**Background**

A supplier of reagents and instruments to small clinical laboratories wants a benchtop clinical chemistry analyzer to sell under its own name. It doses blood serum and reagent, lets them react, and measures the colour with a photometer, any test in any order. The laboratory's own computer runs it. These laboratories have one bench, no plumbed water and few staff, and they buy on cost per test.

**Goals**

- Up to 150 tests an hour, with reactions of up to 25 minutes.
- Hold at least 35 bar-coded sample tubes (12 to 14 mm across, 75 or 100 mm long) and 35 reagents of at least 15 ml, together up to 2.5 kg.
- Keep samples and reagents at 4 to 10 °C in a room of up to 30 °C.
- Doses from 2 µl. Reactions from 150 µl, held at 37 °C.
- Read at 340, 405, 450, 510, 546, 578, 630 and 670 nm, which the tests prescribe.
- Nothing thrown away per test.
- Staff load it from the front, and change whatever wears out within a year with one simple tool.

**Constraints**

- Bench space 850 mm wide and 700 mm deep, including switches and connectors. A shelf hangs 750 mm above the bench, and the analyzer must open under it.
- At most 55 kg, so that two people can lift it.
- 230 V, 350 W.
- Water and waste tanks stand beside it, on hoses of 3 mm bore. The computer connects by a DE-9 serial socket.
- Safety to IEC 61010-1 and IEC 61010-2-101. Spills are to be expected.
- 500 a year. Works cost aim 5,000 euro each, with tooling spread over the first year.

The designer's answer:

**What the brief fixes**

150 tests an hour leave 24 s a test. A 25-minute reaction then keeps 63 cuvettes busy. With nothing thrown away, the cuvettes must be emptied and rinsed inside the machine.

**Two turntables and one probe**

Samples and reagents share one cooled carousel; the cuvettes have a ring of their own. A separate sample table, spaced like these two at 357 mm, would widen the machine from 731 to 1,088 mm, against 850 allowed.

One probe carries reagent and sample, and also rinses the cuvettes. A second probe or a washing head would save time, but each needs another lift, motors and valves. The cost aim rules out a second probe, and kept the washing head out of the model too. The price is speed: drawing 300 µl takes 2 s, giving it back 1 s, and the moves about 5 s, so a visit takes some 8 s.

**Forty tubes and forty bottles in the cold**

The moulded ABS tray has 40 sockets at 110 mm radius and 40 wedge-shaped bottle pockets inside them. Sockets are 14.2 mm wide at the foot. Short tubes stand on 25 mm risers, thin ones in clear sleeves.

The tray turns in a spun aluminium bowl with 8 mm of foam. Its 0.14 m² leak 0.14 × 0.04 / 0.008 × 23 K = 16 W in a 30 °C room, before lid and window. Two thermoelectric modules, drawing 72 W together, sit under the floor, each on a finned sink with its own air duct.

**Dose, stir and read in one stop**

The ring has 81 cuvettes in nine acrylic segments; a full turn at 24 s a place takes 32 minutes. The needle stands 10 places from the paddle and the light beam 27, so one stop serves all three. Both ring pulley and cuvettes count 81; with a 20-tooth pinion each place is ten full motor steps.

The 2 mm beam crosses 1.5 to 3.5 mm above the cuvette floor, and 150 µl stand about 5.5 mm deep. One 20 W halogen lamp covers all eight wavelengths through a fibre bundle and eight filters. Eight separate light sources would each need their own regulation. A blower sends heated air round the ring's pot.

**Arms that lift and swing on one post**

The needle must reach a tube's bottom: it drops 115 mm, from 303 to 188 mm above the bench, 3 mm over the tube's inner floor. The hollow stainless post slides in a turning sleeve, and a fork on a hanging rod swings it at any height. Both motors therefore stay on the frame. A swing motor riding on the lift would add its 285 g to the roughly 0.4 kg being lifted.

The post has 0.04 mm of play in bushes spanning 69 mm, which moves the needle's end of the arm 0.08 mm up or down (0.04 × 139 / 69). In a collision the needle yields 6 mm. A light barrier trips after 1 mm, which leaves 5 mm to stop in. From 250 mm/s that takes 0.25² / (2 × 0.005) = 6.3 m/s², two and a half times the normal ramp; it must be tested.

**Two microlitres**

A 500 µl syringe has 20 mm² of plunger, so 2 µl are 0.1 mm: ten full steps on a 2 mm lead. A sprung nut and a preloaded rail take out the play.

**What each axis needs and has**

Moving masses are estimates; full speed is reached in 0.1 s.

- Carousel: 2.5 kg at 110 mm plus the tray make 0.04 kg m², so 180°/s needs 1.3 N m. A 1 N m motor geared 6 to 1, driven at 1.5 of its 2 A, holds 4.5; I count on 3.
- Ring: 0.8 kg at 115 mm needs 0.22 N m for 120°/s; the motor holds 1.6.
- Probe swing: 0.4 kg, taken wholly at the needle, needs 0.24 N m; the motor holds 1.6. The stirrer, 0.3 kg at 75 mm, needs 0.04 of 1.2.
- Lifts: the probe needs 3.9 N of weight and 1 N to accelerate, plus friction. I count on 30 N from lead screws of 12 mm lead, less 8 N for the drag of their sprung nuts.
- Dilutor: 5 bar on the plunger is 10 N, plus nut and seal friction; I count on 60 N.

Both tables run in pairs of 6002 bearings. The carousel's peak belt pull of 73 N loads the lower one with 100 N, a few percent of its static rating.

**Cabinet, hood and mass**

The base is 6 mm aluminium plate: 0.71 × 0.56 × 0.006 m × 2,680 = 6.4 kg. The same plate in steel weighs 18.7 kg and takes the estimated 48 kg to 60, over the limit. Thin steel would be light enough, but 3 mm gives M4 threads only four turns. Six posts carry a 4 mm aluminium deck.

The hood opens 29.5° and its top reaches about 665 mm. At 60° it would reach about 865 mm and hit the shelf. Two 90 N gas struts give 2 × 90 N × 42 mm = 7.6 N m when open, against an estimated 7.4 from the hood.

**Making 500 a year**

An injection tool for a 720 mm hood, at an assumed 150,000 euro, adds 300 euro to each unit in the first year. So hood and front are pressure formed from ABS and trimmed. That process gives one show face, hence the bonded ribs and pads inside.

Small parts with many features are moulded: tray, cuvettes, lids, arm covers, wash wells and loop guides, all with draft. Panels and brackets are laser cut and bent; bowl and pot are spun. Spindles, housings and pulleys are turned; shelves, beams and carriages are milled. Both tables share one spindle unit and both arms one frame, so those parts run at 1,000 a year or more. Motors, belts, bearings, pumps, valves, optics and supplies are bought.

**Leads, hoses and spills**

Arm leads and the probe tube run down the hollow posts into rolling loops between guide cheeks. Water passes a filter, a pump and a three-valve manifold to the wash wells and the dilutor. A sheet roof covers the drive supply under the ring, bowl and pot have drains, and deck, rear panel, side panels, service door and plinth have earth straps. The side switch cuts the drive and lamp supplies.

**Building and servicing**

Plinth, posts and supplies go on the base first. Then come the turntables, arm drives and dilutor, each built aside, then boards, harness and hoses. Deck, panels, table loads, arm heads and hood follow. Each side panel slides off after two screws; earth straps and any leads are then undone. The lamp lasts 2,000 h, about a year of working days, and is changed through a hatch with one hex key.

**Check against the brief**

- 150 tests an hour: missed at 300 µl a test. Dosing, emptying and one rinse are three visits of 8 s, which use all 24 s before sample pick-up and needle washing. Smaller volumes are drawn faster; the rate they reach is to be tested. A washing head with its own lift and pump must empty and rinse the cuvettes, which leaves the probe 24 − 8 = 16 s for sample pick-up and needle washing. Whether both fit into that is to be timed; the head's place over the ring and its cost are to be worked out.
- 25-minute reactions: met, 32 minutes a turn.
- Places: met for 40 reagents of 20 ml and 40 long tubes of 13 or 14 mm. All named tube sizes fit, and 35 short or thin ones are missed as drawn: the model has only ten risers and ten sleeves, so 25 more of both must be added to each analyzer.
- 2.5 kg load: met, 1.3 of 3 N m.
- 4 to 10 °C, and 37 °C: to be tested.
- 2 µl: resolution met; accuracy to be tested.
- 150 µl: met, with 2 mm of liquid over the beam.
- Eight wavelengths, any test in any order: met, since the light through each cuvette goes to all eight filters; signal at 340 nm to be tested.
- Nothing thrown away per test: met if the cuvettes rinse clean; carry-over to be tested.
- Front loading: met, the open hood's lip stands about 295 mm over the deck, and the tray with its tubes needs 101 mm to come out. Yearly parts: met for the lamp; the life of syringe seal and water filter is to be tested. The syringe takes the same 2.5 mm key as the lamp's hatch, but the filter's M4 cap screws take a 3 mm one, so they must become button screws.
- Size: met, 731 of 850 mm wide, 614 of 700 deep with hose unions, which leaves 86 for plugs and hose bends, and about 665 of 750 high when open.
- 55 kg: 48 estimated, to be weighed.
- 350 W: about 255 W of loads, or 290 W at the socket at 88 % efficiency; to be measured.
- Serial socket: met, a DE-9 in the rear panel. Tank hoses: met if the spill tank's inlet lies below 115 mm, since the ring's pot drains by gravity; the buyer must be asked whether it can stand that low.
- IEC 61010: to be tested. Spills on the deck can run through the 1 mm gap round each arm's sleeve into its drive, so these holes need raised rims. The hood's reed switch only reports to the main board; how an open hood stops the arms must be worked out.
- 5,000 euro: not costed. One probe, shared units and the formed hood serve it.

Weak spots: the lifts have no brakes, and the probe's weight puts up to 7.5 mN m on an unpowered motor, which with a plain nut its detent alone would have to hold. Each lift therefore has a sprung nut like the dilutor's, with 15 mN m of drag, twice that load, so that no needle wet with serum sinks onto a hand when the power is cut. The drag takes 2π × 15 / 12 = 8 of the lift's 30 N, which leaves 22, and is to be tested on a worn-in nut. One full step of the probe swing is 1.1 mm at the needle, so it relies on microstepping. The hood's balance lies within the scatter of gas struts. A prop for a hood whose struts have both lost their gas is missed: one strut must have a locking tube, released by hand, that then carries 7.4 N m / 42 mm = 176 N. How it is fitted to the rod, and its room beside the hood's rear wall, are to be worked out; the model doesn't have it yet.

**The hood can sink, and the probe is too slow**

The analyzer can't be released until the hood stays up without gas in its struts, and a washing head gives the probe time for 150 tests an hour.

design.py (build123d, millimetres) builds the pieces and their assembly, and ends with product, the parts list, where each made piece names the folder of its shop programs. Its other words: bodies: what moves as one, the first standing still; joins: how the copies of a body hold; joints: a tree, each at 0 in the pose drawn; stops: copies that meet at the end of a range; loops: pins that close a linkage; couples: gears, screws, belts and cables; springs: their two ends; cables: drawn only; order: each copy with the way it comes from, and how far; show: about six seconds of the product at work; yearly: how many are made in a year; spec: the ratings, loads, sizes and flows of such a product; drives: what moves each axis; tools: tool points with their payload; unit: two parts of one bought reducer or screw. Part 1 of 6:

FILE: design.py
"""Benchtop clinical chemistry analyzer: cooled carousel, cuvette ring, probe, stirrer and dilutor under a hood."""

import functools
import math
from contextlib import contextmanager
from itertools import accumulate

from build123d import *


UP, DOWN, RIGHT, LEFT, BACK, FORE = (0, 0, 1), (0, 0, -1), (1, 0, 0), (-1, 0, 0), (0, 1, 0), (0, -1, 0)
STANDING = (Align.CENTER, Align.CENTER, Align.MIN)
PITCH = {2: 0.4, 3: 0.5, 4: 0.7, 6: 1, 8: 1.25, 10: 1, 12: 1}  # M10 and M12 are fine threads
TAP_DRILL = {2: 1.6, 3: 2.5, 4: 3.3, 6: 5, 8: 6.8, 12: 11}
CLEAR, CLINCH, STUD_D = {3: 3.4, 4: 4.5, 6: 6.6}, {3: 4.2, 4: 5.4}, 4
LUG_T, SEAL_WASHER_T, PICKUP_WASHER_T, PANE_WASHER_T, STRUT_WASHER_T = 0.8, 0.8, 0.5, 1, 1.6


def polar(radius, angle, about=(0, 0)):
    return (about[0] + radius * math.cos(math.radians(angle)), about[1] + radius * math.sin(math.radians(angle)))


def circle_of(radius, count, start=0):
    return [polar(radius, start + 360 * k / count) for k in range(count)]


def corners(dx, dy, about=(0, 0)):
    return [(about[0] + i * dx, about[1] + j * dy) for i in (-1, 1) for j in (-1, 1)]


def bearing_to(start, end):
    return math.degrees(math.atan2(end[1] - start[1], end[0] - start[0]))


def arm_angle(post, reach, centre, radius, side):
    """Where an arm points when its tip is over a turntable's circle."""
    span = math.dist(post, centre)
    return bearing_to(post, centre) + side * math.degrees(math.acos((span**2 + reach**2 - radius**2) / (2 * span * reach)))


BELT_PITCH, BELT_CORD = 3, 0.38  # HTD 3M; the cords run this far outside a pulley
GAP_DEPTH, GAP_ROOT_R, GAP_FLANK, GAP_TIP_R = 1.22, 0.89, 9, 0.27  # the HTD 3M pulley groove


def belt_span(length, teeth, pinion):
    """Centre distance of a stock timing belt."""
    rest, step = length - BELT_PITCH * (teeth + pinion) / 2, BELT_PITCH * (teeth - pinion) / math.pi
    return round((rest + math.sqrt(rest**2 - 2 * step**2)) / 4, 1)


# ---------------------------------------------------------------- sizes: cabinet
HALF_W, FRONT, REAR, FRONT_BOW = 360, -290, 290, 20
CORNER_X, CORNER_Y = 330, -252  # where the front's corner bevels begin and end
DECK, DECK_T = 285, 4
UNDER_DECK = DECK - DECK_T
BASE, BASE_T = 38, 6
UNDER_BASE = BASE - BASE_T
SKIRT = 76  # lower edge of the white panels
PANEL_T, BRACKET_T, SHELL_T = 1.5, 2, 3
SEAM = 0.3
FEET = corners(335, 245)
POST, POST_X = 20, 338
FRONT_POST_Y, REAR_POST_Y = -222, 277
MID_POSTS = [(0, -240), (70, REAR_POST_Y)]
POST_SCREW_Z = (110, 240)
POSTS = [(s * POST_X, y) for y in (FRONT_POST_Y, REAR_POST_Y) for s in (1, -1)] + MID_POSTS
REAR_SKIN = REAR - PANEL_T  # the rear panel lies inside the side panels' flanges
PLINTH_X, PLINTH_Y = 358, (-250, REAR_SKIN)
PLINTH_KNEE, PLINTH_APEX, PLINTH_BOW_R = (CORNER_X - 1.5, FRONT + SHELL_T), 24, 4400
MAT, MAT_Z, MAT_NOTCH_X = (590, 5), (UNDER_BASE, 72), (-150, 150)  # the dust filter behind the vents pulls out below
PLINTH_MID = sum(PLINTH_Y) / 2
PLINTH_SCREW_Y = (PLINTH_MID - 150, PLINTH_MID + 150)
PLINTH_FOOT_X = 343
SIDE_TOP, SIDE_SLIDE, SIDE_FORK = UNDER_DECK - SEAM, 8, (320, -195)  # a side panel slides back to come off
PLUG_D, PLUG_Z, PLUG_Y = 13, 47, (PLINTH_MID - 240, PLINTH_MID + 240)  # blanked holes
PLINTH_SLIT, PLINTH_SLIT_AT = (180, 1.5), (180, 62)
VENT_GROUPS, VENT_L, VENT_W, VENT_Z = (-196, 0, 196), 180, 5, (47, 56, 65)
SCOOP_R, SCOOP_Z, SCOOP_SLOPE = 1060, 254, 38
DOOR_Y, DOOR_Z, DOOR_GAP = (74, 279), (91, 257), 0.8
DOOR_AXIS, DOOR_HINGE_Z, DOOR_HINGE_L = (HALF_W + 1, DOOR_Y[0] + DOOR_GAP / 2), (117, 200), 22
SWITCH_AT = (HALF_W, -187, 235)
HATCH, HATCH_AT, HATCH_LAP = (120, 90), (175, 215), (20, 10)  # the way to the lamp, in the left side
HATCH_SCREWS = [(HATCH_AT[0] + s * (HATCH[0] + HATCH_LAP[0]) / 2, HATCH_AT[1]) for s in (-1, 1)]
CHEEK_T = 20
CHEEK_X = HALF_W - CHEEK_T
CHEEK_ARC = [(-84, DECK), (-38, 314), (24, 338), (92, 353), (156, 358), (234, 355)]
CHEEK_TIP = (262, 400)
CHEEK_SCREWS = [(-45, 296), (134, 342), (134, 297)]
CHEEK_FOOT_X, CHEEK_FOOT_Y = 349, (-15, 90, 205)
WALL_LEAN, WALL_TOP, WALL_T, WALL_SCREW_X, WALL_SCREW_S = 12, -5, 3, 326, (-118, -96, -62, -36)
REAR_SCREW_X, REAR_SCREW_Y = (-200, 200), 276
INLET_AT, FAN_AT, FAN_SIZE, FAN_HOLES = (-298, 110), (160, 205), 120, 105 / 2
INLET_SCREW_X, SOCKET_SCREW_X = 20, 12.5
SOCKETS_AT, BULKHEADS_AT = [(15, 250), (15, 222)], [(x, 115) for x in (140, 180, 215, 105)]  # water, condensate, waste, spills

# ---------------------------------------------------------------- sizes: hood, drawn shut
HINGE, HINGE_X, HINGE_L, LEAF_OFF, LEAF_T = (266, 411), (-308, 0, 308), 46, 3, 2
LEAF_SCREW_X, WALL_LEAF_L, HOOD_LEAF_S = 15, 22, (16, 34)
HOOD_OPEN, HOOD_LEAN, HOOD_DRAFT, HOOD_REAR = 29.5, 22, 1.5, 260
HOOD_CROWN = [(-293, DECK), (-291, 318), (-277, 356), (-247, 396), (-204, 428), (-148, 452), (-70, 468), (40, 474)]
HOOD_TRIM = [(-93, DECK), (-45, 317), (20, 342), (90, 357), (156, 362), (231, 359)]
HOOD_HEEL = (HOOD_REAR, 402)
HOOD_BEVEL, HOOD_EDGE_R, HOOD_CORNER_R = (28, 20), 9, 26  # the side bevel's depth in front and on top
HOOD_PANEL_X, HOOD_PANEL_RISE, HOOD_BOW = (255, 264), 3, (4, 12)  # the raised middle panel
CEILING = HOOD_CROWN[-1][1] - SHELL_T
RECESS, RECESS_Y, RECESS_Z = (536, 268), 68, 469
WINDOW, WINDOW_Y, PANE_T = (480, 200), 62, 6
PANE_SCREWS = [(x, y) for x in (-256, -130, 0, 130, 256) for y in (-52, 188)]
PAD, PAD_T, PAD_Y = 24, 15, (60, 175)
RIBS = {80: [(-170, 405), (-54, 437)], 52: [(66, 444), (177, 444)]}  # length: places along the side, and tops
RIB_T = 12
STRUT_X, STRUT_FOOT, STRUT_HEAD, STRUT_TUBE = 325, (253, 366), (-20, 427), (72, 175)
STRUT_TRAVEL = 40  # the shut hood takes 23 of it

# ---------------------------------------------------------------- sizes: turntables, from the top of their plates
RING, CAROUSEL = (-172, -40), (185, -40)
RING_Z, CAROUSEL_Z = 164, 94
PLATE_T, PILOT = 6, 1.5  # a housing's lower bearing stands this deep in its plate, and centres it
PILLAR_SEAT, PILLAR_SPIGOT = 6, 3  # a plate's pillars stand in reamed holes at both ends
PLATE_PILLARS, POT_PILLARS, LAMP_PILLARS = corners(50, 90), corners(71, 71), [(-12, 165), (12, 165)]
POT_Z, POT_T, POT_R, BOWL_R, FOAM_T = 74, 2, 126, 123, 8
POT_RIM = UNDER_DECK - 1
B6002, B6802, B6800 = (15, 32, 9), (15, 24, 5), (10, 19, 5)  # bore, outside, width
HOUSING_H, HOUSING_LIP, HOUSING_D = 84, 3, 42
HOUSING_SCREWS = circle_of(26, 3, 90)
HUB_Z, HUB_FACE, HUB_BORE = 86, 109, 12
HUB_SCREWS, HUB_DOWEL, DOWEL_HOLE, HUB_SET_Z = circle_of(21, 4), polar(21, 45), 2.97, 94
DISC_T, DISC_DROP = 0.8, 7  # a code disc's underside lies this far under its plate
TABLE_SEAT = -PLATE_T - DISC_DROP
TABLE_RIM, TABLE_SET_Z, TABLE_BELT_Z = (-28, -20), -16.5, -24
TABLE_DISC_R, TABLE_DISC_SCREWS = 50, circle_of(16, 3, 60)
CUVETTES, SEGMENTS, CUVETTE_R, PLACES_N, TUBE_R, MOUTH_R = 81, 9, 115, 40, 110, 90
CUVETTE_STEP = 360 / CUVETTES
RING_TEETH, CAROUSEL_TEETH, TABLE_PINION = 81, 120, 20
RING_MOTOR = polar(belt_span(339, RING_TEETH, TABLE_PINION), 180)
CAROUSEL_MOTOR = polar(belt_span(459, CAROUSEL_TEETH, TABLE_PINION), 90)
RING_SENSORS, CAROUSEL_SENSORS = (-30, 30), (-115, -65)  # counter and home sensor
NEMA17, NEMA23 = (42.3, 31, 22, 5, 3), (57, 47.14, 38.1, 6.35, 4)  # square, holes, pilot, shaft, screw
REACTION_DISC_R, REACTION_DISC_T, SEGMENT_SCREW_R, SEGMENT_PEG_ANGLE = 109.5, 4, 100, 13
SEGMENT_INNER_R, SEGMENT_TAB = 80, (2, 24, 11)
TRAY_R, TRAY_DECK, TRAY_T, TRAY_H = 120.5, 20, 2, 47
TRAY_HUB_R, TRAY_FIN_T, TRAY_DRAFT = 47, 1.1, 0.6  # inside the hub; a fin at its top
TRAY_ROOT_R, TRAY_CORNER_R = 0.9, 1  # where walls meet the floor, and each other
TUBE_D, SOCKET_D, SOCKET_OUTSIDE, SOCKET_SEAT_D = 13, 14.2, 18.4, 7  # sockets for tubes of 12 to 14
TRAY_NOTCH_Z, HANDLE_SCREWS, HANDLE_H, FERRULE_HOLE = 27, [(0, -38), (0, 38)], 50, 6.4
TUBE_L, RISER_D, RISER_H, SHORT_TUBE_PLACES = 100, 12, 25, range(20, 30)
ADAPTER_D, ADAPTER_WALL, ADAPTER_L = 14, 0.3, 80  # takes standard sample tubes of 12 and 13
COOLER_TURNS, COOLER_X, SINK_X, SINK, SINK_FAN_T = (180, 0), 88, 102, (80, 110, 37), 25
MODULE, MODULE_T, COLD_BLOCK, COOLER_SCREW_Y, CLAMP_WELL = 40, 4, (40, 72, 14), 27, (10, 6.5)
BLOCK_SCREWS, CUT_OUT, COLLAR_FOAM = corners(11, 12, (COOLER_X, 0)), (134, 30), (8, 12)
SINK_Z = -COLD_BLOCK[2] - MODULE_T  # under the bowl
DRAIN, BOWL_SENSOR, POT_DRAIN, POT_SENSOR = (-40, -100), (40, -100), (100, 45), (-90, -50)
READER_Z, READER_WALL, READER_SCREWS, CODE_PORT = 139, 205, [(-14, 186), (14, 186)], (14, 76)
HEATER, HEATER_PORTS, HEATER_SCREWS, HEATER_PORT_D = (72, 0), [(72, -13), (72, 13)], [(52, 0), (92, 0)], 18
BAFFLE_X, BAFFLE_H, SILL_H = (30, 107), 28, 8
BEAM_Z, BEAM_D, LAMP_Y, LAMP_H, PICKUP_Y = 88.5, 2, (138, 192), 30, (94, 109)
PICKUP_SCREWS, FIBRE_HOLE, SPLITTER, GROMMET_HOLE = [(-7, 101), (7, 101)], (0, 70), (0, -50), 10
DETECTOR_Y, DETECTOR_Z, DETECTOR_SCREWS, DETECTOR_BOARD_X = (-126, -98), 19, [(-24, -108), (24, -108)], 52
CHANNELS = [12 * (k - 3.5) for k in range(8)]
LID_R, LID_H, LID_T, LID_FLAT, OPENING_R = 130, 10, 2.5, 75, 125
LID_KEY, LID_KEYS = (12, 4), {RING: (270, 150), CAROUSEL: (270, 60)}  # neither lid seats in the other's place
GRIP_L, GRIP_W, GRIP_H, GRIP_ROOT_R, GRIP_PEGS = 140, 42, 27, 3, [(0, -63), (0, 63)]

# ---------------------------------------------------------------- sizes: arms; in a drive, x runs from the post toward the motors
PROBE, STIRRER = (18, 100), (-6, -70)
STIRRER_REACH, PROBE_LIFT, STIRRER_LIFT = 75, 115, 60
STIRRER_ANGLE = arm_angle(STIRRER, STIRRER_REACH, RING, CUVETTE_R, 1)
PADDLE_AT = polar(STIRRER_REACH, STIRRER_ANGLE, STIRRER)
STIR_STATION, DOSE_CELLS, READ_CELLS = bearing_to(RING, PADDLE_AT), 10, 27  # needle and light stand whole cuvettes from the paddle
PROBE_REACH = round(math.dist(PROBE, polar(CUVETTE_R, STIR_STATION + DOSE_CELLS * CUVETTE_STEP, RING)), 1)
RING_TURN = STIR_STATION + READ_CELLS * CUVETTE_STEP - 90  # of the reaction unit, whose light runs along its y
PROBE_FRAME, STIRRER_FRAME = Pos(*PROBE) * Rot(0, 0, 90), Pos(*STIRRER) * Rot(0, 0, -90)
PROBE_ANGLE = arm_angle(PROBE, PROBE_REACH, CAROUSEL, TUBE_R, -1)
PROBE_AT_BOTTLE = arm_angle(PROBE, PROBE_REACH, CAROUSEL, MOUTH_R, -1)
PROBE_AT_CUVETTE = arm_angle(PROBE, PROBE_REACH, RING, CUVETTE_R, 1)
PROBE_AT_WELL, STIRRER_AT_WELL = -86, 235
PROBE_SWEEP, STIRRER_SWEEP = (-180, 0), (194, 264)
WELLS = [(polar(PROBE_REACH, PROBE_AT_WELL, PROBE), 90), (polar(STIRRER_REACH, STIRRER_AT_WELL, STIRRER), 55)]
WELL_D, WELL_DEPTH, WELL_EAR, WELL_SEAL = 22, 32, 18, (24, 1.5)
POST_D, POST_BORE, POST_PLAY, POST_FOOT = 10, 6, 0.04, 191
COLLAR_D, COLLAR_TOP, POST_BUSH = 16, 296, (12, 8)
FRAME_X, FRAME_Y, FRAME_T, FRAME_FOOT_Y = (62, 144), 23, 3, 38
FRAME_SCREW_X, FRAME_DOWEL_X = (68, 138), (78, 128)
TOP_PLATE_Z, MOTOR_SHELF_Z, LIFT_SHELF_Z = 250, 214, 72  # undersides
SWING_Z = TOP_PLATE_Z + PLATE_T
SWING_H, SWING_LIP, SWING_SCREWS = 21, 2, circle_of(20, 3, 0)
SWING_SEAT = TOP_PLATE_Z - DISC_DROP
SWING_RIM, SWING_SET_Z, SWING_BELT_Z = (227, 235), 239.5, 231
SWING_DISC_R, SWING_DISC_SCREWS, SWING_SENSORS = 28, circle_of(14, 3, 60), (-38, 38)
SWING_TEETH, PROBE_PINION, STIRRER_PINION = 48, 12, 16
PROBE_SPAN, STIRRER_SPAN = belt_span(312, SWING_TEETH, PROBE_PINION), belt_span(318, SWING_TEETH, STIRRER_PINION)
SWING_MOTOR_X = round((PROBE_SPAN + STIRRER_SPAN) / 2)
ROD_D, SWING_ROD_R, SWING_ROD_L, SCREW_X, GUIDE_X = 6, 16.5, 140, 34, 54
CARRIAGE_Z, CARRIAGE_Y, KEEPER_T = (199, 213), 16, 1
KEEPER_SCREWS, NUT_SCREW_Y, NUT_FLANGE = [(15, -9), (15, 9)], 8, 3.5
FORK_Z, RETAINER_SET_Z, COLLAR_H = (215, 225), 195, 6
ROD_SEAT, BUSH_SEAT, BUSH_D, BUSH_BORE = 5.97, 8, 8.03, 6.05  # reamed seats; both are press fits, and the bush closes to 6.03
BEARING_FLOAT = 0.5  # of the post's bearing in the carriage, which only lifts it
LOOP_W, LOOP_Z, LOOP_EYE_Z = 36, 115.5, (121, 124)  # the leads' rolling loop under a post
LOOP_GAP, LOOP_WALL, LOOP_FOOT = 13, 2.5, (24, 40)
LOOP_FRONT, LOOP_STEP, LOOP_LEAN = 8, (-24, LIFT_SHELF_Z - 2), 4  # the cheeks' open edges, which lean where the mould shuts on itself
LIFT_SENSOR = (63, 200)
LIFT_FLAG = (LIFT_SENSOR[1] - 2, LIFT_SENSOR[1] + 4)  # the home flag's lower and upper edge
LIFT_LEAD, DILUTOR_LEAD, BUSH_L = 12, 2, 12
PROBE_HUB, PROBE_BEAM, PROBE_TOP, PROBE_W = 412, (423, 428), 456, 25
STIRRER_HUB, STIRRER_BEAM, STIRRER_TOP, STIRRER_W = 358, (375, 379), 394, 23
PROBE_CLAMPS, STIRRER_CLAMPS = (417.5,), (363, 371)
HUB_D, COVER_T, PROBE_BOSS_X, STIRRER_BOSS_X, COVER_SPACER_H = 18, 1.8, 68, 38, 12
NEEDLE_D, NEEDLE_BORE, NEEDLE_TIP, NEEDLE_TOP, NEEDLE_GIVE, NOSE_Z = 1.5, 0.5, 303, 436, 6, 411
NEEDLE_NOZZLE, NEEDLE_SPIGOT, NEEDLE_BARB = (0.9, 6), (1, 4), (1.3, 1)  # diameter and length
PREHEATER_X, LEVEL_BOARD_X, LEVEL_BOARD, LEVEL_HOLES = (24, 52), 98, (46, 18), [(-19, 0), (19, 0)]
BARRIER_X, BARRIER_JAWS = PROBE_REACH - 12, (2.5, 5.5)
PADDLE_D, PADDLE_TIP, PADDLE_TOP, BLADE_L = 1.5, 311.5, 347.5, 12
STIRRER_NOSE, STIRRER_SKIRT, STIRRER_MOTOR_Z, STIRRER_SET_Z, COUPLING_Z = 354, 361, 357, 366, (342, 353)
COUPLING_D, COUPLING_SET_Z, STIRRER_MOTOR_L = 6, (344.5, 350.5), 22

# ---------------------------------------------------------------- sizes: fluids and electrics
DILUTOR = (285, 200)
DILUTOR_WALL, DILUTOR_FOOT_X, DILUTOR_SCREW_Y = -23, -39, (-10, 10)
DILUTOR_SHELF, DILUTOR_SLIDER, DILUTOR_HEAD = (75, 83), (114, 126), (200, 237)
SYRINGE_X, DILUTOR_VALVE_X, DILUTOR_PORT_Z, DILUTOR_STROKE = 37, 34, 222, 25
RAIL, RAIL_Z, RAIL_SCREW_Z = (9, 6.5), (90, 165), [97.5 + 20 * k for k in range(4)]  # MGN9
RUNNER, RUNNER_Z, RUNNER_HOLES = (20, 40, 10), 140, (15, 16)  # MGN9H: width, length and height over the wall
DILUTOR_SENSOR, DILUTOR_FLAG_X = (18, 125), -17
MANIFOLD, MANIFOLD_SIZE, MANIFOLD_VALVES, MANIFOLD_SCREWS = (-34, 2), (84, 44, 22), (-25, 0, 25), [(-14, 8), (14, 8)]
GALLERY_Z, OUTLET_Z, VALVE_PORT, VALVE_SCREW = 7, 13, 3, 9.5
PORT_M, PORT_L, PORT_NOSE = 6, 12, (4.9, 4.5)  # M6 laboratory fittings; those of the metered line seal by their nose
PUMPS, WATER_FILTER, COLLECTOR, FOOT_SCREW_Y = [(100, 220), (140, 220), (180, 220)], (218, 220), (90, -175), 30
SUPPLIES = {"Service": ((-157, 172), (215, 115, 30)), "Drive": ((-172, -40), (159, 97, 30)), "Lamp": ((-298, 110), (52, 88, 30))}
SUPPLY_HOLES = {"Service": (4, corners(75, 25)), "Drive": (3, [(-39, 0), (39, 0)]), "Lamp": (3, [(0, -27.5), (0, 27.5)])}
ROOF_Z, ROOF_HALF, ROOF_SCREWS = 96, (95, 60), [(x, -68) for x in (-70, 70)]  # over the drive supply
DUCT_SCREWS = [(x, SINK[0] / 2 + 9) for x in (-20, 20)]
MAINS_BLOCK, EARTH_STUD = (-298, 200), (-298, 225)
SIDE_EARTH, DOOR_EARTH, REAR_EARTH, DECK_EARTH, PLINTH_EARTH_Z = (-30, 170), (100, 235), (-298, 190), (-310, 30), 56
EARTH_POINTS = {"right side": (318, -140), "left side": (-318, -140), "door": (320, 120), "rear": (-300, 250), "deck": (-310, 30),
                "right plinth": (310, 60), "left plinth": (-310, -30)}
LOOP_SCREWS = [(-LOOP_W / 2, s * 14) for s in (-1, 1)]
BOARD_PANEL_X, BOARD_PANEL_Y, BOARD_PANEL_SCREWS = (-260, -30), 268, [(x, 279) for x in (-240, -145, -50)]
BOARD_T, STANDOFF_H = 1.6, 10
MAIN_BOARD, POWER_BOARD, PHOTOMETER_BOARD = (210, 110), (210, 70), (120, 46)
MAIN_BOARD_AT, POWER_BOARD_AT = (-145, 215), (-145, 118)
PHOTOMETER_DROP = 11
REED, CATCH_Y, CATCH, DOOR_MAGNET, DOOR_CATCH = (333, -168), -182, (22, 22, 12), (272.5, 175), (10.5, 11, 40)

RING_FRAME, CAROUSEL_FRAME, DILUTOR_FRAME = Pos(*RING, RING_Z) * Rot(0, 0, RING_TURN), Pos(*CAROUSEL, CAROUSEL_Z), Pos(*DILUTOR)
HOOD_FRAME = Pos(0, *HINGE) * Rot(-HOOD_OPEN, 0, 0) * Pos(0, -HINGE[0], -HINGE[1])
WALL_FRAME, LEAF_FRAME = Pos(0, *HINGE) * Rot(WALL_LEAN, 0, 0), Pos(0, *HINGE) * Rot(HOOD_LEAN, 0, 0)


# ---------------------------------------------------------------- features
def level(z):
    return Plane.XY.offset(z)


def across_x(x):
    return Plane.YZ.offset(x)


def across_y(y):
    return Plane.XZ.offset(-y)


def on_z(spots, z):
    return [(x, y, z) for x, y in spots]


def on_y(spots, y):
    return [(x, y, z) for x, z in spots]


def on_x(spots, x):
    return [(x, y, z) for y, z in spots]


def carried(frame, points):
    return [tuple((frame * Pos(*p)).position) for p in points]


def heading(frame, way):
    return tuple((frame * Pos(*way)).position - frame.position)


def aim(point, way):
    return Plane(point, z_dir=way).location


def block(xs, ys, zs, mode=Mode.ADD):
    with Locations((sum(xs) / 2, sum(ys) / 2, sum(zs) / 2)):
        Box(*(abs(b - a) for a, b in (xs, ys, zs)), mode=mode)


def boss(points, way, d, length, mode=Mode.ADD):
    with Locations(*[aim(p, way) for p in points]):
        Cylinder(d / 2, length, align=STANDING, mode=mode)


def taper(points, way, d0, d1, length, mode=Mode.ADD):
    with Locations(*[aim(p, way) for p in points]):
        Cone(d0 / 2, d1 / 2, length, align=STANDING, mode=mode)


def bore(points, way, d, depth):
    boss(points, way, d, depth, Mode.SUBTRACT)


def tap(points, way, m, depth):
    """A blind thread, with its tap drill two pitches deeper."""
    bore(points, way, m, depth)
    bore(points, way, TAP_DRILL[m], depth + 2 * PITCH[m])


def passage(points, way, depth, d=2):
    """A drilled way, with the drill's point."""
    bore(points, way, d, depth)
    taper([Vector(p) + Vector(way) * depth for p in points], way, d, 0, 0.3 * d, Mode.SUBTRACT)


def flat_port(points, way):
    """A flat-bottomed M6 port: the fitting's nose seals on its floor, and leaves no room for air."""
    bore(points, way, PORT_M, PORT_L - PORT_NOSE[1] + 1.5 * PITCH[PORT_M])
    bore(points, way, TAP_DRILL[PORT_M], PORT_L)


def lead_in(points, way, d, size=0.4):
    taper(points, way, d + 2 * size, d, size, Mode.SUBTRACT)


def pilot_seat(z, bearing):
    bore([(0, 0, z)], DOWN, bearing[1], PILOT)
    lead_in([(0, 0, z)], DOWN, bearing[1], 0.3)


def spin_round(profile, mode=Mode.ADD):
    """Revolves (radius, z) points about Z."""
    with BuildSketch(Plane.XZ) as half:
        Polygon(*profile, align=None)
    revolve(half.sketch, Axis.Z, mode=mode)


def fold(plane, path, t, length, radii=None, mode=Mode.ADD):
    """Bent sheet, t thick to the left of the path, extruded from the plane; the inside radius is t unless given."""
    points = [Vector(*p) for p in path]
    ways = [(b - a).normalized() for a, b in zip(points, points[1:])]
    lefts = [Vector(-w.Y, w.X) for w in ways]
    mitres = [lefts[0], *((a + b) / (1 + a.dot(b)) for a, b in zip(lefts, lefts[1:])), lefts[-1]]
    others = [p + m * t for p, m in zip(points, mitres)]
    with BuildSketch() as section:
        Polygon(*points, *others[::-1], align=None)
        for k in range(1, len(points) - 1):
            r = radii[k - 1] if radii else t
            outer, inner = (points[k], others[k]) if ways[k - 1].cross(ways[k]).Z > 0 else (others[k], points[k])
            for corner, radius in ((outer, r + t), (inner, r)):
                fillet(min(section.vertices(), key=lambda v: (Vector(v) - corner).length), radius)
    extrude(plane * section.sketch, length, dir=plane.z_dir, mode=mode)


def fair(points, ways=None):
    """A smooth curve through the points."""
    points = [Vector(*p) for p in points]
    run = [0, *accumulate((b - a).length for a, b in zip(points, points[1:]))]
    return Edge.make_spline(points, ways, parameters=run, scale=False)


def sensor_places(disc_r, angles, z):
    """The counter reaches over the disc's slots, the home sensor only over its tab."""
    return [Rot(0, 0, a) * Pos(disc_r + tip, 0, z) for a, tip in zip(angles, (-4, 0.5))]


def sensor_screws(places, z=0):
    return [p for place in places for p in carried(place, [(13.5, -9.5, z), (13.5, 9.5, z)])]


def motor_screws(frame, at):
    return corners(frame[1] / 2, frame[1] / 2, at)


def motor_slots(frame, at, angle, z, depth):
    """Slots that let a motor slide to tension its belt."""
    with BuildSketch(level(z)) as slots:
        with Locations(at):
            SlotCenterToCenter(4, frame[2] + 0.6, rotation=angle)
        with Locations(*motor_screws(frame, at)):
            SlotCenterToCenter(4, CLEAR[frame[4]], rotation=angle)
    extrude(slots.sketch, depth, mode=Mode.SUBTRACT)


def wall_y(z):
    """The outer face of the leaning rear wall."""
    lean = math.radians(WALL_LEAN)
    return HINGE[0] - LEAF_OFF / math.cos(lean) + (HINGE[1] - z) * math.tan(lean)


def leaf_screws(xs, along, depth):
    return [(x + s * LEAF_SCREW_X, depth - LEAF_OFF, z) for x in xs for s in (-1, 1) for z in along]


def board_holes(size, at=(0, 0)):
    return [(at[0] + i * (size[0] / 2 - 5), at[1] + j * (size[1] / 2 - 5)) for i in (-1, 0, 1) for j in (-1, 1)]


def supply_screws(name):
    (x, y), _ = SUPPLIES[name]
    return [(x + u, y + v) for u, v in SUPPLY_HOLES[name][1]]


def plan_of(frames, spots):
    return [p[:2] for frame in frames for p in carried(frame, on_z(spots, 0))]


def foot_screws(at):
    return [(at[0], at[1] + s * FOOT_SCREW_Y) for s in (-1, 1)]


def well_screws(at, angle):
    return [polar(s * WELL_EAR, angle, at) for s in (-1, 1)]


FRAME_FEET = [(x, s * FRAME_FOOT_Y) for x in FRAME_SCREW_X for s in (-1, 1)]
DILUTOR_FEET = [(DILUTOR[0] + DILUTOR_FOOT_X, DILUTOR[1] + y) for y in (-15, 15)]
MAINS_BLOCK_SCREWS = [(MAINS_BLOCK[0] + x, MAINS_BLOCK[1]) for x in (-19, 19)]
COLLECTOR_SCREWS = [(COLLECTOR[0] + x, COLLECTOR[1]) for x in (-30, 30)]
FRAME_DOWELS = [(x, FRAME_FOOT_Y) for x in FRAME_DOWEL_X]
ROOF_FRAME = Pos(*SUPPLIES["Drive"][0])
DUCTS = [Pos(*polar(SINK_X, turn, CAROUSEL)) for turn in COOLER_TURNS]
DUCT_HALVES = [duct * Rot(0, 0, turn) for duct in DUCTS for turn in (0, 180)]
LIFT_SENSOR_PLACE = Plane((LIFT_SENSOR[0], FRAME_Y, LIFT_SENSOR[1]), RIGHT, BACK).location
DILUTOR_SENSOR_PLACE = Plane((DILUTOR_WALL, *DILUTOR_SENSOR), BACK, LEFT).location


# ---------------------------------------------------------------- cabinet
def make_base_plate():
    x, rear, edge = PLINTH_X - 2 * PANEL_T, REAR_SKIN - 2 * PANEL_T, PLINTH_BOW_R - MAT[1] - SEAM
    front = [(u, PLINTH_BOW_Y - math.sqrt(edge**2 - u**2)) for u in (325, 0, -325)]  # the filter mat fills the gap to the plinth
    towers = (PROBE_FRAME, STIRRER_FRAME)
    with BuildPart() as plate:
        with BuildSketch(level(UNDER_BASE)):
            with BuildLine():
                Polyline(front[2], (-x, -245), (-x, rear), (x, rear), (x, -245), front[0])
                ThreePointArc(*front)
            make_face()
            with Locations(*[(u, FRONT) for u in MAT_NOTCH_X]):
                RectangleRounded(40, 28, 8, mode=Mode.SUBTRACT)  # for a finger on the mat
            with Locations(*plan_of(DUCTS, [(15 * k, 0) for k in range(-2, 3)])):
                SlotOverall(76, 10, rotation=90, mode=Mode.SUBTRACT)  # air for the coolers
        extrude(amount=BASE_T)
        manifold = [(MANIFOLD[0] + x, MANIFOLD[1] + y) for x, y in MANIFOLD_SCREWS]
        plinth = [(s * PLINTH_FOOT_X, y) for s in (-1, 1) for y in PLINTH_SCREW_Y] + [(x, REAR_SCREW_Y) for x in REAR_SCREW_X]
        pumps = [p for at in (*PUMPS, WATER_FILTER) for p in foot_screws(at)]
        for d, spots in (
            (8, FEET),
            (PILLAR_SEAT, plan_of((RING_FRAME, CAROUSEL_FRAME), PLATE_PILLARS)),
            (DOWEL_HOLE, plan_of(towers, FRAME_DOWELS)),
            (CLEAR[4], POSTS + manifold),
            *[(CLEAR[m], supply_screws(name)) for name, (m, _) in SUPPLY_HOLES.items()],
            (4, plinth + pumps + DILUTOR_FEET + COLLECTOR_SCREWS + BOARD_PANEL_SCREWS),
            (4, plan_of(towers, FRAME_FEET + LOOP_SCREWS) + plan_of(DUCT_HALVES, DUCT_SCREWS) + plan_of([ROOF_FRAME], ROOF_SCREWS)),
            (4, [EARTH_STUD, *EARTH_POINTS.values()]),
            (3, MAINS_BLOCK_SCREWS),
        ):
            bore(on_z(spots, BASE), DOWN, d, BASE_T)
    return plate.part


def make_drip_roof():
    """Keeps whatever drips from the reaction unit off the drive supply and its mains terminals."""
    (x, y), foot = ROOF_HALF, BASE + PANEL_T
    with BuildPart() as roof:
        fold(across_x(-x), [(y, ROOF_Z), (-y, ROOF_Z), (-y, foot), (-y - 14, foot)], PANEL_T, 2 * x)
        bore(on_z(ROOF_SCREWS, BASE), UP, CLEAR[4], PANEL_T)
    return roof.part


def make_duct_half():
    """Two of them lead room air from the slots in the base to a cooler's fan."""
    half, t, top = SINK[0] / 2, PANEL_T, CAROUSEL_Z + POT_Z + SINK_Z - SINK[2] - SINK_FAN_T - 1
    with BuildPart() as duct:
        fold(level(BASE + SEAM), [(SEAM - half, half), (half, half), (half, SEAM - half)], t, top - BASE - SEAM)
        block((-30, 30), (half, half + t), (BASE, BASE + 3 * t), Mode.SUBTRACT)
        fold(across_x(-28), [(half, BASE + 10), (half, BASE), (half + 15, BASE)], t, 56)
        bore(on_z(DUCT_SCREWS, BASE), UP, CLEAR[4], t)
    return duct.part


def make_frame_post():
    with BuildPart() as post:
        block((-POST / 2, POST / 2), (-POST / 2, POST / 2), (BASE, UNDER_DECK))
        tap([(0, 0, BASE)], UP, 4, 12)
        tap([(0, 0, UNDER_DECK)], DOWN, 4, 12)
        bore([(POST / 2, 0, z) for z in POST_SCREW_Z], LEFT, 4, POST)
    return post.part


def make_plinth_front():
    foot, x = UNDER_BASE, PLINTH_X - PANEL_T
    corner, knee = Vector(x, PLINTH_Y[0] - 1.5), Vector(PLINTH_KNEE)
    end, root = (corner - (corner - knee).normalized() * s for s in (2.5, 10))
    with BuildPart() as plinth:
        path = [(-end.X, end.Y), (-knee.X, knee.Y), (0, knee.Y - PLINTH_APEX), (knee.X, knee.Y), (end.X, end.Y)]
        fold(level(foot), path, PANEL_T, SKIRT - foot, [PANEL_T, PLINTH_BOW_R, PANEL_T])
        tab = [(root.X, root.Y), (corner.X, corner.Y), (x, corner.Y + 18)]
        for path in (tab, [(-u, v) for u, v in tab[::-1]]):  # spot-welding tabs
            fold(level(BASE + 2), path, PANEL_T, 32)
        with BuildSketch(across_y(FRONT + 10)):
            with Locations(*[(x, z) for x in VENT_GROUPS for z in VENT_Z]):
                RectangleRounded(VENT_L, VENT_W, 1.5)
        extrude(amount=40, mode=Mode.SUBTRACT)
    return plinth.part


PLINTH_BOW_Y = PLINTH_KNEE[1] - PLINTH_APEX + (PLINTH_BOW_R + PANEL_T) * math.hypot(1, PLINTH_APEX / PLINTH_KNEE[0])  # its centre


def make_filter_mat():
    (length, t), radius = MAT, PLINTH_BOW_R - 0.1
    half = math.degrees(length / 2 / radius)
    with BuildPart() as mat:
        with BuildSketch(Plane(Pos(0, PLINTH_BOW_Y) * Rot(0, 0, -half) * Plane.YZ.location)):
            with Locations((t / 2 - radius, sum(MAT_Z) / 2)):
                Rectangle(t, MAT_Z[1] - MAT_Z[0])
        revolve(axis=Axis((0, PLINTH_BOW_Y, 0), UP), revolution_arc=2 * half)
    return mat.part


def make_plinth_side():
    foot, (y0, y1) = UNDER_BASE - PANEL_T, PLINTH_Y
    with BuildPart() as plinth:
        fold(across_y(y1), [(333, foot), (PLINTH_X, foot), (PLINTH_X, SKIRT), (333, SKIRT)], PANEL_T, y1 - y0)
        for ys in ((y0, y0 + 62), (y1 - 62, y1)):  # room for posts and feet
            block((320, POST_X + 11.5), ys, (foot, SKIRT), Mode.SUBTRACT)
        bore([(PLINTH_FOOT_X, y, foot) for y in PLINTH_SCREW_Y], UP, CLEAR[4], PANEL_T)
        bore([(PLINTH_X, PLINTH_MID, PLINTH_EARTH_Z)], LEFT, STUD_D, PANEL_T)
        bore([(PLINTH_X, y, PLUG_Z) for y in PLUG_Y], LEFT, PLUG_D, PANEL_T)
        with BuildSketch(across_x(PLINTH_X)):
            with Locations(PLINTH_SLIT_AT):
                SlotOverall(*PLINTH_SLIT)
        extrude(amount=-PANEL_T, mode=Mode.SUBTRACT)
    return plinth.part


def side_panel(side):
    """Both flanges fork the front post, and two screws hold the rear: it comes off with deck and rear panel in place."""
    (y0, y1), (x, fork), zs = (CORNER_Y + SEAM, REAR), SIDE_FORK, (SKIRT, SIDE_TOP)
    post, half = FRONT_POST_Y + POST / 2, POST / 2 + SEAM
    with BuildPart() as panel:
        fold(across_y(y1 - 2 * PANEL_T), [(x, SKIRT), (HALF_W, SKIRT), (HALF_W, SIDE_TOP), (x, SIDE_TOP)], PANEL_T, y1 - 2 * PANEL_T - y0)
        for ys in ((y0, post - SIDE_SLIDE + 2), (REAR_POST_Y - POST / 2 - SIDE_SLIDE - 2, y1)):  # room for the posts
            block((x, POST_X + 12.5), ys, zs, Mode.SUBTRACT)
        block((POST_X - half, POST_X + half), (y0, post + 1), zs, Mode.SUBTRACT)
        block((x, CHEEK_X), (fork, y1), zs, Mode.SUBTRACT)
        for y in CHEEK_FOOT_Y:  # room for the deck's clinch nuts
            block((x, CHEEK_FOOT_X + 5), (y - SIDE_SLIDE - 6, y + 6), (SIDE_TOP - PANEL_T, SIDE_TOP), Mode.SUBTRACT)
        fold(level(SKIRT + 5), [(HALF_W, y1 - 10), (HALF_W, y1), (328, y1)], PANEL_T, UNDER_DECK - SKIRT - 10)
        bore([(POST_X, y1, z) for z in POST_SCREW_Z], FORE, CLEAR[4], PANEL_T)
        bore([(HALF_W, *SIDE_EARTH)], LEFT, STUD_D, PANEL_T)
        if side > 0:
            with BuildSketch(across_x(HALF_W)):
                with Locations((sum(DOOR_Y) / 2, sum(DOOR_Z) / 2)):
                    RectangleRounded(DOOR_Y[1] - DOOR_Y[0], DOOR_Z[1] - DOOR_Z[0], 4)
                with Locations(*[(DOOR_AXIS[1], z) for z in DOOR_HINGE_Z]):
                    Rectangle(8, DOOR_HINGE_L + 1)
                with Locations(SWITCH_AT[1:]):
                    Rectangle(22.2, 30.2)  # standard 22 x 30 rocker cut-out
            extrude(amount=-PANEL_T, mode=Mode.SUBTRACT)
        else:
            with BuildSketch(across_x(HALF_W)):
                with Locations(HATCH_AT):
                    RectangleRounded(*HATCH, 8)
            extrude(amount=-PANEL_T, mode=Mode.SUBTRACT)
            bore(on_x(HATCH_SCREWS, HALF_W), LEFT, CLINCH[4], PANEL_T)
            mirror(about=Plane.YZ, mode=Mode.REPLACE)
    return panel.part


def make_right_side_panel():
    return side_panel(1)


def make_left_side_panel():
    return side_panel(-1)


def make_lamp_hatch():
    with BuildPart() as hatch:
        with BuildSketch(across_x(-HALF_W)):
            with Locations(HATCH_AT):
                RectangleRounded(*(size + 2 * lap for size, lap in zip(HATCH, HATCH_LAP)), 8)
        extrude(amount=-SHELL_T)
        bore(on_x(HATCH_SCREWS, -HALF_W), LEFT, CLEAR[4], SHELL_T)
    return hatch.part


def make_service_door():
    with BuildPart() as door:
        with BuildSketch(across_x(HALF_W)):
            with Locations((sum(DOOR_Y) / 2, sum(DOOR_Z) / 2)):
                RectangleRounded(DOOR_Y[1] - DOOR_Y[0] - 2 * DOOR_GAP, DOOR_Z[1] - DOOR_Z[0] - 2 * DOOR_GAP, 3.2)
            with Locations(*[(DOOR_AXIS[1], z) for z in DOOR_HINGE_Z]):
                Rectangle(8, DOOR_HINGE_L + 1, mode=Mode.SUBTRACT)
            with Locations((DOOR_Y[1] - 17, DOOR_Z[1] - 10)):
                Circle(3.5, mode=Mode.SUBTRACT)  # for the opening hook
        extrude(amount=-PANEL_T)
        bore([(HALF_W, *DOOR_EARTH)], LEFT, STUD_D, PANEL_T)
    return door.part


def make_rear_panel():
    foot, y, t = UNDER_BASE - PANEL_T, REAR_SKIN, PANEL_T
    with BuildPart() as panel:
        for x, top in ((POST_X + POST / 2 + 1, UNDER_DECK), (PLINTH_X - 3 * t, SKIRT - 2 * t)):
            block((-x, x), (y - t, y), (UNDER_BASE + t, top))
        for x in REAR_SCREW_X:
            fold(across_x(x - 105), [(REAR_SCREW_Y - 10, foot), (y, foot), (y, BASE)], t, 210)
        bore([(x, REAR_SCREW_Y, foot) for x in REAR_SCREW_X], UP, CLEAR[4], t)
        with BuildSketch(across_y(y)):
            with Locations(INLET_AT):
                Rectangle(28, 48)  # IEC C14 inlet module
            with Locations(*SOCKETS_AT):
                RectangleRounded(19.5, 11.5, 2)  # DE-9
            for length, rows in ((108, (-2, -1, 0, 1, 2)), (92, (-4, -3, 3, 4)), (66, (-5, 5))):
                with Locations(*[(FAN_AT[0], FAN_AT[1] + 9 * k) for k in rows]):
                    SlotOverall(length, 6)
            with Locations(*[(x, 180 + 10 * k) for x in (-210, -100) for k in range(8)]):
                SlotOverall(90, 4)
        extrude(amount=t, mode=Mode.SUBTRACT)
        posts = [(x, z) for x in (-POST_X, MID_POSTS[1][0], POST_X) for z in POST_SCREW_Z]
        bore(on_y(posts + corners(FAN_HOLES, FAN_HOLES, FAN_AT), y), FORE, CLEAR[4], t)
        bore(on_y([(x + s * SOCKET_SCREW_X, z) for x, z in SOCKETS_AT for s in (-1, 1)], y), FORE, 3.2, t)
        bore(on_y([(INLET_AT[0] + s * INLET_SCREW_X, INLET_AT[1]) for s in (-1, 1)], y), FORE, CLINCH[3], t)
        bore(on_y([REAR_EARTH], y), FORE, STUD_D, t)
        bore(on_y(BULKHEADS_AT, y), FORE, 10.3, t)
    return panel.part


def corner_bevel(inset, x):
    """A point of the front's right corner bevel, on a face inset from the skin."""
    run, rise = HALF_W - CORNER_X, CORNER_Y - FRONT
    return (x, FRONT + (x - CORNER_X) * rise / run + inset * math.hypot(run, rise) / run)


@functools.cache
def front_body(inset):
    """The front's outer shape, or the room inside it."""
    radius = (CORNER_X**2 + FRONT_BOW**2) / (2 * FRONT_BOW)
    low, deep, draft, slope = SKIRT - 10, CORNER_Y + 14, math.radians(3), math.radians(SCOOP_SLOPE)
    with BuildPart() as body:
        with BuildSketch(level(low)) as plan:
            with Locations(Pos(0, FRONT - FRONT_BOW + radius)):
                Circle(radius - inset)
            near, far = corner_bevel(inset, 300), corner_bevel(inset, 380)
            Polygon(near, far, (-far[0], far[1]), (-near[0], near[1]), align=None, mode=Mode.INTERSECT)
            with Locations((0, deep - 50)):
                Rectangle(800, 100, mode=Mode.INTERSECT)
            fillet(plan.vertices().filter_by_position(Axis.Y, -400, deep - 1), 12 - inset)
        extrude(amount=DECK + 5 - low)
        split(bisect_by=Plane((0, CORNER_Y, DECK - inset), z_dir=(0, -math.sin(draft), math.cos(draft))), keep=Keep.BOTTOM)
        top = body.faces().sort_by(Axis.Z)[-1]
        fillet(top.edges().filter_by_position(Axis.Y, -400, deep - 1), 6.5 - inset)
        way, out = Vector(0, math.cos(slope), math.sin(slope)), Vector(0, -math.sin(slope), math.cos(slope))
        centre = Vector(0, FRONT - FRONT_BOW, SCOOP_Z) + out * SCOOP_R - way * 40
        with Locations(Plane(centre, RIGHT, way).location):  # the finger scoop under the hood's lip
            Cylinder(SCOOP_R + inset, 140, align=STANDING, mode=Mode.SUBTRACT)
    return body.part


def make_front_panel():
    with BuildPart() as panel:
        add(front_body(0))
        add(front_body(SHELL_T), mode=Mode.SUBTRACT)
        block((-HALF_W, HALF_W), (FRONT - 30, CORNER_Y), (SKIRT + SEAM, DECK + 1), Mode.INTERSECT)
    return panel.part


def make_front_bracket():
    x, (z0, z1), bond = POST_X + POST / 2 + BRACKET_T, POST_SCREW_Z, 0.19
    with BuildPart() as bracket:
        path = [corner_bevel(SHELL_T + bond, CORNER_X + 2), corner_bevel(SHELL_T + bond, x), (x, FRONT_POST_Y + 12)]
        fold(level(z0 - 15), path, BRACKET_T, z1 - z0 + 30)
        bore([(x, FRONT_POST_Y, z) for z in POST_SCREW_Z], LEFT, CLEAR[4], BRACKET_T)
    return bracket.part


def make_deck():
    with BuildPart() as deck:
        with BuildSketch(level(UNDER_DECK)):
            with Locations((0, (CORNER_Y + SEAM + REAR) / 2)):
                Rectangle(2 * HALF_W, REAR - CORNER_Y - SEAM)
            with Locations(RING, CAROUSEL):
                Circle(OPENING_R, mode=Mode.SUBTRACT)
            with Locations(*[Pos(*at) * Rot(0, 0, key) * Pos(OPENING_R, 0) for at, keys in LID_KEYS.items() for key in keys]):
                RectangleRounded(6, LID_KEY[0] + 0.6, 1, mode=Mode.SUBTRACT)  # for the lids' keys
        extrude(amount=DECK_T)
        bore(on_z([PROBE, STIRRER], DECK), DOWN, COLLAR_D + 2, DECK_T)
        bore(on_z([at for at, _ in WELLS], DECK), DOWN, WELL_D + 0.5, DECK_T)
        bore(on_z([p for well in WELLS for p in well_screws(*well)], DECK), DOWN, 3, DECK_T)
        bore([(s * CHEEK_FOOT_X, y, DECK) for s in (-1, 1) for y in CHEEK_FOOT_Y], DOWN, CLINCH[4], DECK_T)
        bore([(*DECK_EARTH, DECK)], DOWN, STUD_D, DECK_T)
        with Locations(*on_z(POSTS, DECK)):
            CounterSinkHole(CLEAR[4] / 2, 4.5, DECK_T, 90)
    return deck.part


def cheek_outline(inset=0):
    """The side view of a cheek and its horn, which ends at the rear wall's outer face less inset."""
    (y, z), arc = CHEEK_TIP, fair(CHEEK_ARC)
    top = z - 2.5 * inset
    tip = (y - (z - top) * (y - CHEEK_ARC[-1][0]) / (z - CHEEK_ARC[-1][1]), top)
    with BuildSketch() as outline:
        with BuildLine():
            add(arc)
            Polyline(CHEEK_ARC[-1], tip, (wall_y(top) - inset, top), (wall_y(DECK) - inset, DECK), CHEEK_ARC[0])
        make_face()
        fillet(outline.vertices().sort_by_distance((*CHEEK_ARC[-1], 0))[0], 6)
    return outline.sketch


def cheek(side):
    with BuildPart() as shell:
        extrude(across_x(CHEEK_X) * cheek_outline(), CHEEK_T, dir=RIGHT)
        with BuildSketch(across_x(CHEEK_X)) as pocket:
            Polygon((-30, DECK - 10), (-30, 311), (24, 332), (92, 347), (240, 349), (240, 362), (252, 380), (264, 380), (281, DECK - 10), align=None)
            with Locations((134, 320)):
                Rectangle(14, 90, mode=Mode.SUBTRACT)
            fillet(pocket.vertices(), 5.5)
        extrude(amount=CHEEK_T - SHELL_T, mode=Mode.SUBTRACT)
        bore(on_x(CHEEK_SCREWS, CHEEK_X), RIGHT, 2.7, 13)
        if side < 0:
            mirror(about=Plane.YZ, mode=Mode.REPLACE)
    return shell.part


def make_right_cheek():
    return cheek(1)


def make_left_cheek():
    return cheek(-1)


def cheek_plate(side):
    x, t = CHEEK_X - BRACKET_T, BRACKET_T
    with BuildPart() as plate:
        extrude(across_x(x) * cheek_outline(WALL_T + 2 * t + 0.2), t, dir=RIGHT)
        block((x, CHEEK_X), (-100, REAR), (DECK, DECK + 2 * t), Mode.SUBTRACT)
        for y in CHEEK_FOOT_Y:  # feet
            fold(across_y(y + 13), [(x, DECK + 10), (x, DECK), (HALF_W - 4, DECK)], t, 26)
        bore([(CHEEK_FOOT_X, y, DECK) for y in CHEEK_FOOT_Y], UP, CLEAR[4], t)
        face = -LEAF_OFF - WALL_T
        start, end = WALL_SCREW_S[0] - 6, WALL_SCREW_S[-1] + 6
        fold(Plane(WALL_FRAME * Pos(0, 0, start)), [(CHEEK_X, face - 10), (CHEEK_X, face), (WALL_SCREW_X - 7, face)], t, end - start)
        bore(carried(WALL_FRAME, [(WALL_SCREW_X, face, s) for s in WALL_SCREW_S]), heading(WALL_FRAME, FORE), CLINCH[4], t)
        bore(on_x(CHEEK_SCREWS, x), RIGHT, 3.9, t)
        bore([(x, *STRUT_FOOT)], RIGHT, CLEAR[6], t)
        if side < 0:
            mirror(about=Plane.YZ, mode=Mode.REPLACE)
    return plate.part


def make_right_cheek_plate():
    return cheek_plate(1)


def make_left_cheek_plate():
    return cheek_plate(-1)


def make_rear_wall():
    """Drawn upright, with the hinge line as its X axis."""
    foot = -(HINGE[1] - DECK) / math.cos(math.radians(WALL_LEAN)) + 1.7
    with BuildPart() as wall:
        block((-CHEEK_X + SEAM, CHEEK_X - SEAM), (-LEAF_OFF - WALL_T, -LEAF_OFF), (foot, WALL_TOP))
        bore([(s * WALL_SCREW_X, -LEAF_OFF, z) for s in (-1, 1) for z in WALL_SCREW_S], FORE, CLEAR[4], WALL_T)
    return wall.part

# ---------------------------------------------------------------- hood
def hood_section(x, inset, rear, radius, bevel=0, bow=0, draft=0, rise=0):
    """The hood's outline across X: the crown moved in by inset and bevel and out by rise, the rear wall by rear."""
    lean, foot, low = math.radians(HOOD_LEAN), math.radians(88), DECK - 25
    ways = [Vector(0, math.cos(foot), math.sin(foot)), Vector(0, 1, 0)]
    y0, y1 = HOOD_CROWN[0][0], HOOD_CROWN[-1][0]
    crown = fair([(0, y - bow * (y1 - y) / (y1 - y0), z) for y, z in HOOD_CROWN], ways)

    def gap(u):
        return inset - rise * min(1, 4 - 4 * u) + bevel * (HOOD_BEVEL[1] + (HOOD_BEVEL[0] - HOOD_BEVEL[1]) * math.cos(u * math.pi / 2) ** 2)

    def back(z, off):
        return HINGE[0] - (z - HINGE[1]) * math.tan(lean) - (LEAF_OFF + 0.15 + off) / math.cos(lean)

    front = [crown @ (k / 12) + (crown % (k / 12)).cross(Vector(RIGHT)) * gap(k / 12) for k in range(13)]
    centre = Vector(0, back(front[-1].Z - radius, rear + radius), front[-1].Z - radius)
    corner = [centre + Vector(0, math.cos(t), math.sin(t)) * radius for t in (math.pi / 2, (math.pi / 2 + lean) / 2, lean)]
    heel, toe = Vector(0, back(low, rear), low), front[0] - ways[0] * ((front[0].Z - low) / ways[0].Z)
    edges = [Edge.make_line(toe, front[0]), fair(front, ways), Edge.make_line(front[-1], corner[0])]
    edges += [Edge.make_three_point_arc(*corner), Edge.make_line(corner[2], heel), Edge.make_line(heel, toe)]
    return Pos(x, 0, DECK) * Rot(0, -math.copysign(draft, x), 0) * Pos(0, 0, -DECK) * Wire(edges)


@functools.cache
def hood_body(inset):
    """The hood's outer shape, or the room inside it, before trimming."""
    r, corner, bevel, side = HOOD_EDGE_R - inset, HOOD_CORNER_R - inset, math.radians(48), HALF_W - HOOD_EDGE_R
    rows = [(x - inset / 6, inset, inset, corner, 0, HOOD_BOW[0], 0, rise) for x, rise in zip(HOOD_PANEL_X, (HOOD_PANEL_RISE, 0))]
    rows += [(CORNER_X - 5 + r * math.sin(t), HOOD_EDGE_R - r * math.cos(t), inset, corner) for t in (0, bevel / 2, bevel)]
    for t in map(math.radians, (0, 25, 50, 70, 90)):
        out = r * math.cos(t) if t > bevel else r / math.cos(bevel) - r * math.sin(t) * math.tan(bevel)
        rows.append((side + r * math.sin(t), HOOD_EDGE_R - out, HOOD_EDGE_R - r * math.cos(t), 8 + r * math.cos(t), 1, 0, HOOD_DRAFT))
    middle = hood_section(0, inset, inset, corner, 0, HOOD_BOW[1], 0, HOOD_PANEL_RISE)
    with BuildPart() as body:
        add(Solid.make_loft([hood_section(-rows[0][0], *rows[0][1:]), middle, hood_section(*rows[0])]))
        for s in (1, -1):
            add(Solid.make_loft([hood_section(s * x, *rest) for x, *rest in rows], True))
        with BuildSketch(level(RECESS_Z - inset)):  # the pane's seat
            with Locations((0, RECESS_Y)):
                RectangleRounded(RECESS[0] + 0.4 * inset, RECESS[1] + 0.4 * inset, 25 + 0.2 * inset)
        extrude(amount=10, taper=-68, mode=Mode.SUBTRACT)
    return body.part


def hood_trim():
    """What is cut away from each side, to clear the cheek."""
    (y0, z0), (y1, z1) = HOOD_TRIM[-1], HOOD_HEEL
    beyond = (2 * y1 - y0, 2 * z1 - z0)
    with BuildSketch() as trim:
        with BuildLine():
            add(fair([(-135, 250), *HOOD_TRIM]))
            Polyline(HOOD_TRIM[-1], beyond, (340, beyond[1]), (340, 200), (-135, 200), (-135, 250))
        make_face()
        fillet(trim.vertices().filter_by_position(Axis.X, y0 - 1, y0 + 1), 12)
    return trim.sketch


def make_hood():
    with BuildPart() as hood:
        add(hood_body(0))
        add(hood_body(SHELL_T), mode=Mode.SUBTRACT)
        block((-HALF_W - 1, HALF_W + 1), (FRONT - 40, HOOD_REAR), (DECK + 0.15, 500), Mode.INTERSECT)
        for side in (1, -1):
            extrude(across_x(side * HALF_W) * hood_trim(), 16, both=True, mode=Mode.SUBTRACT)
        with BuildSketch(level(RECESS_Z)):
            with Locations((0, WINDOW_Y)):
                RectangleRounded(*WINDOW, 12)
        extrude(amount=5, both=True, mode=Mode.SUBTRACT)
        bore(on_z(PANE_SCREWS, RECESS_Z), DOWN, CLEAR[3], SHELL_T)
        bore(carried(LEAF_FRAME, leaf_screws(HINGE_X, HOOD_LEAF_S, 0)), heading(LEAF_FRAME, FORE), CLEAR[4], SHELL_T + 1)
    return hood.part


def make_window():
    with BuildPart() as pane:
        with BuildSketch(level(RECESS_Z + 0.15)):
            with Locations((0, RECESS_Y)):
                RectangleRounded(RECESS[0] - 5, RECESS[1] - 5, 22.5)
        extrude(amount=PANE_T)
        bore(on_z(PANE_SCREWS, RECESS_Z), UP, 3, PANE_T + 1)
    return pane.part


def hood_rib(length):
    with BuildPart() as rib:
        with BuildSketch(across_y(RIB_T / 2)) as side:
            Polygon((0, 0), (-12, 0), (-3, -length), (0, -length), align=None)
            fillet(side.vertices().filter_by_position(Axis.X, -13, -2), 1.5)
        extrude(amount=RIB_T)
    return rib.part


def make_long_hood_rib():
    return hood_rib(max(RIBS))


def make_short_hood_rib():
    return hood_rib(min(RIBS))


def make_hood_pad():
    with BuildPart() as pad:
        with BuildSketch():
            RectangleRounded(PAD, PAD, 3)
        extrude(amount=PAD_T)
        bore([(0, 0, 0)], UP, 2.7, PAD_T)
    return pad.part


BOW_TOP = CEILING - 0.15 - PAD_T
HOOD_INSIDE = SHELL_T + 0.25  # from a hinge leaf to the steel behind the hood's rear wall


def hood_bow(side):
    t, (y, z), lean = BRACKET_T, STRUT_HEAD, math.radians(HOOD_LEAN)
    heel = carried(LEAF_FRAME, [(0, -LEAF_OFF - HOOD_INSIDE, 8)])[0][1:]
    knee = (heel[0] - (BOW_TOP - heel[1]) * math.tan(lean), BOW_TOP)
    with BuildPart() as bow:
        fold(across_x(286), [heel, knee, (y - 12, BOW_TOP)], t, 45, [8])
        fold(across_y(200), [(CHEEK_X, z - 10), (CHEEK_X, BOW_TOP), (320, BOW_TOP)], t, 212 - y)
        with BuildSketch(across_x(CHEEK_X)):
            Polygon((y + 14, z - 10), (y + 70, BOW_TOP - 16), (201, BOW_TOP - 16), (201, z - 10), align=None)
        extrude(amount=-t, mode=Mode.SUBTRACT)
        bore([(CHEEK_X, y, z)], LEFT, CLEAR[6], t)
        bore([(HINGE_X[2], y, BOW_TOP) for y in PAD_Y], DOWN, 3.9, t)
        bore(carried(LEAF_FRAME, leaf_screws(HINGE_X[2:], HOOD_LEAF_S, -HOOD_INSIDE)), heading(LEAF_FRAME, FORE), CLINCH[4], t)
        if side < 0:
            mirror(about=Plane.YZ, mode=Mode.REPLACE)
    return bow.part


def make_right_hood_bow():
    return hood_bow(1)


def make_left_hood_bow():
    return hood_bow(-1)


def make_hood_bar():
    """Stiffens the hood's rear wall, and takes the middle hinge's screws."""
    face = -LEAF_OFF - HOOD_INSIDE
    with BuildPart() as bar:
        fold(across_x(-283), [(face, 8), (face, 46), (face - 14, 46)], BRACKET_T, 566)
        bore(leaf_screws(HINGE_X[1:2], HOOD_LEAF_S, -HOOD_INSIDE), FORE, CLINCH[4], BRACKET_T)
    return bar.part


# ---------------------------------------------------------------- lids
def lid_holes(centre, stations):
    return [(x - centre[0], y - centre[1]) for x, y in stations]


RING_LID_HOLES = lid_holes(RING, [polar(PROBE_REACH, PROBE_AT_CUVETTE, PROBE), polar(STIRRER_REACH, STIRRER_ANGLE, STIRRER)])
CAROUSEL_LID_HOLES = lid_holes(CAROUSEL, [polar(PROBE_REACH, a, PROBE) for a in (PROBE_ANGLE, PROBE_AT_BOTTLE)])
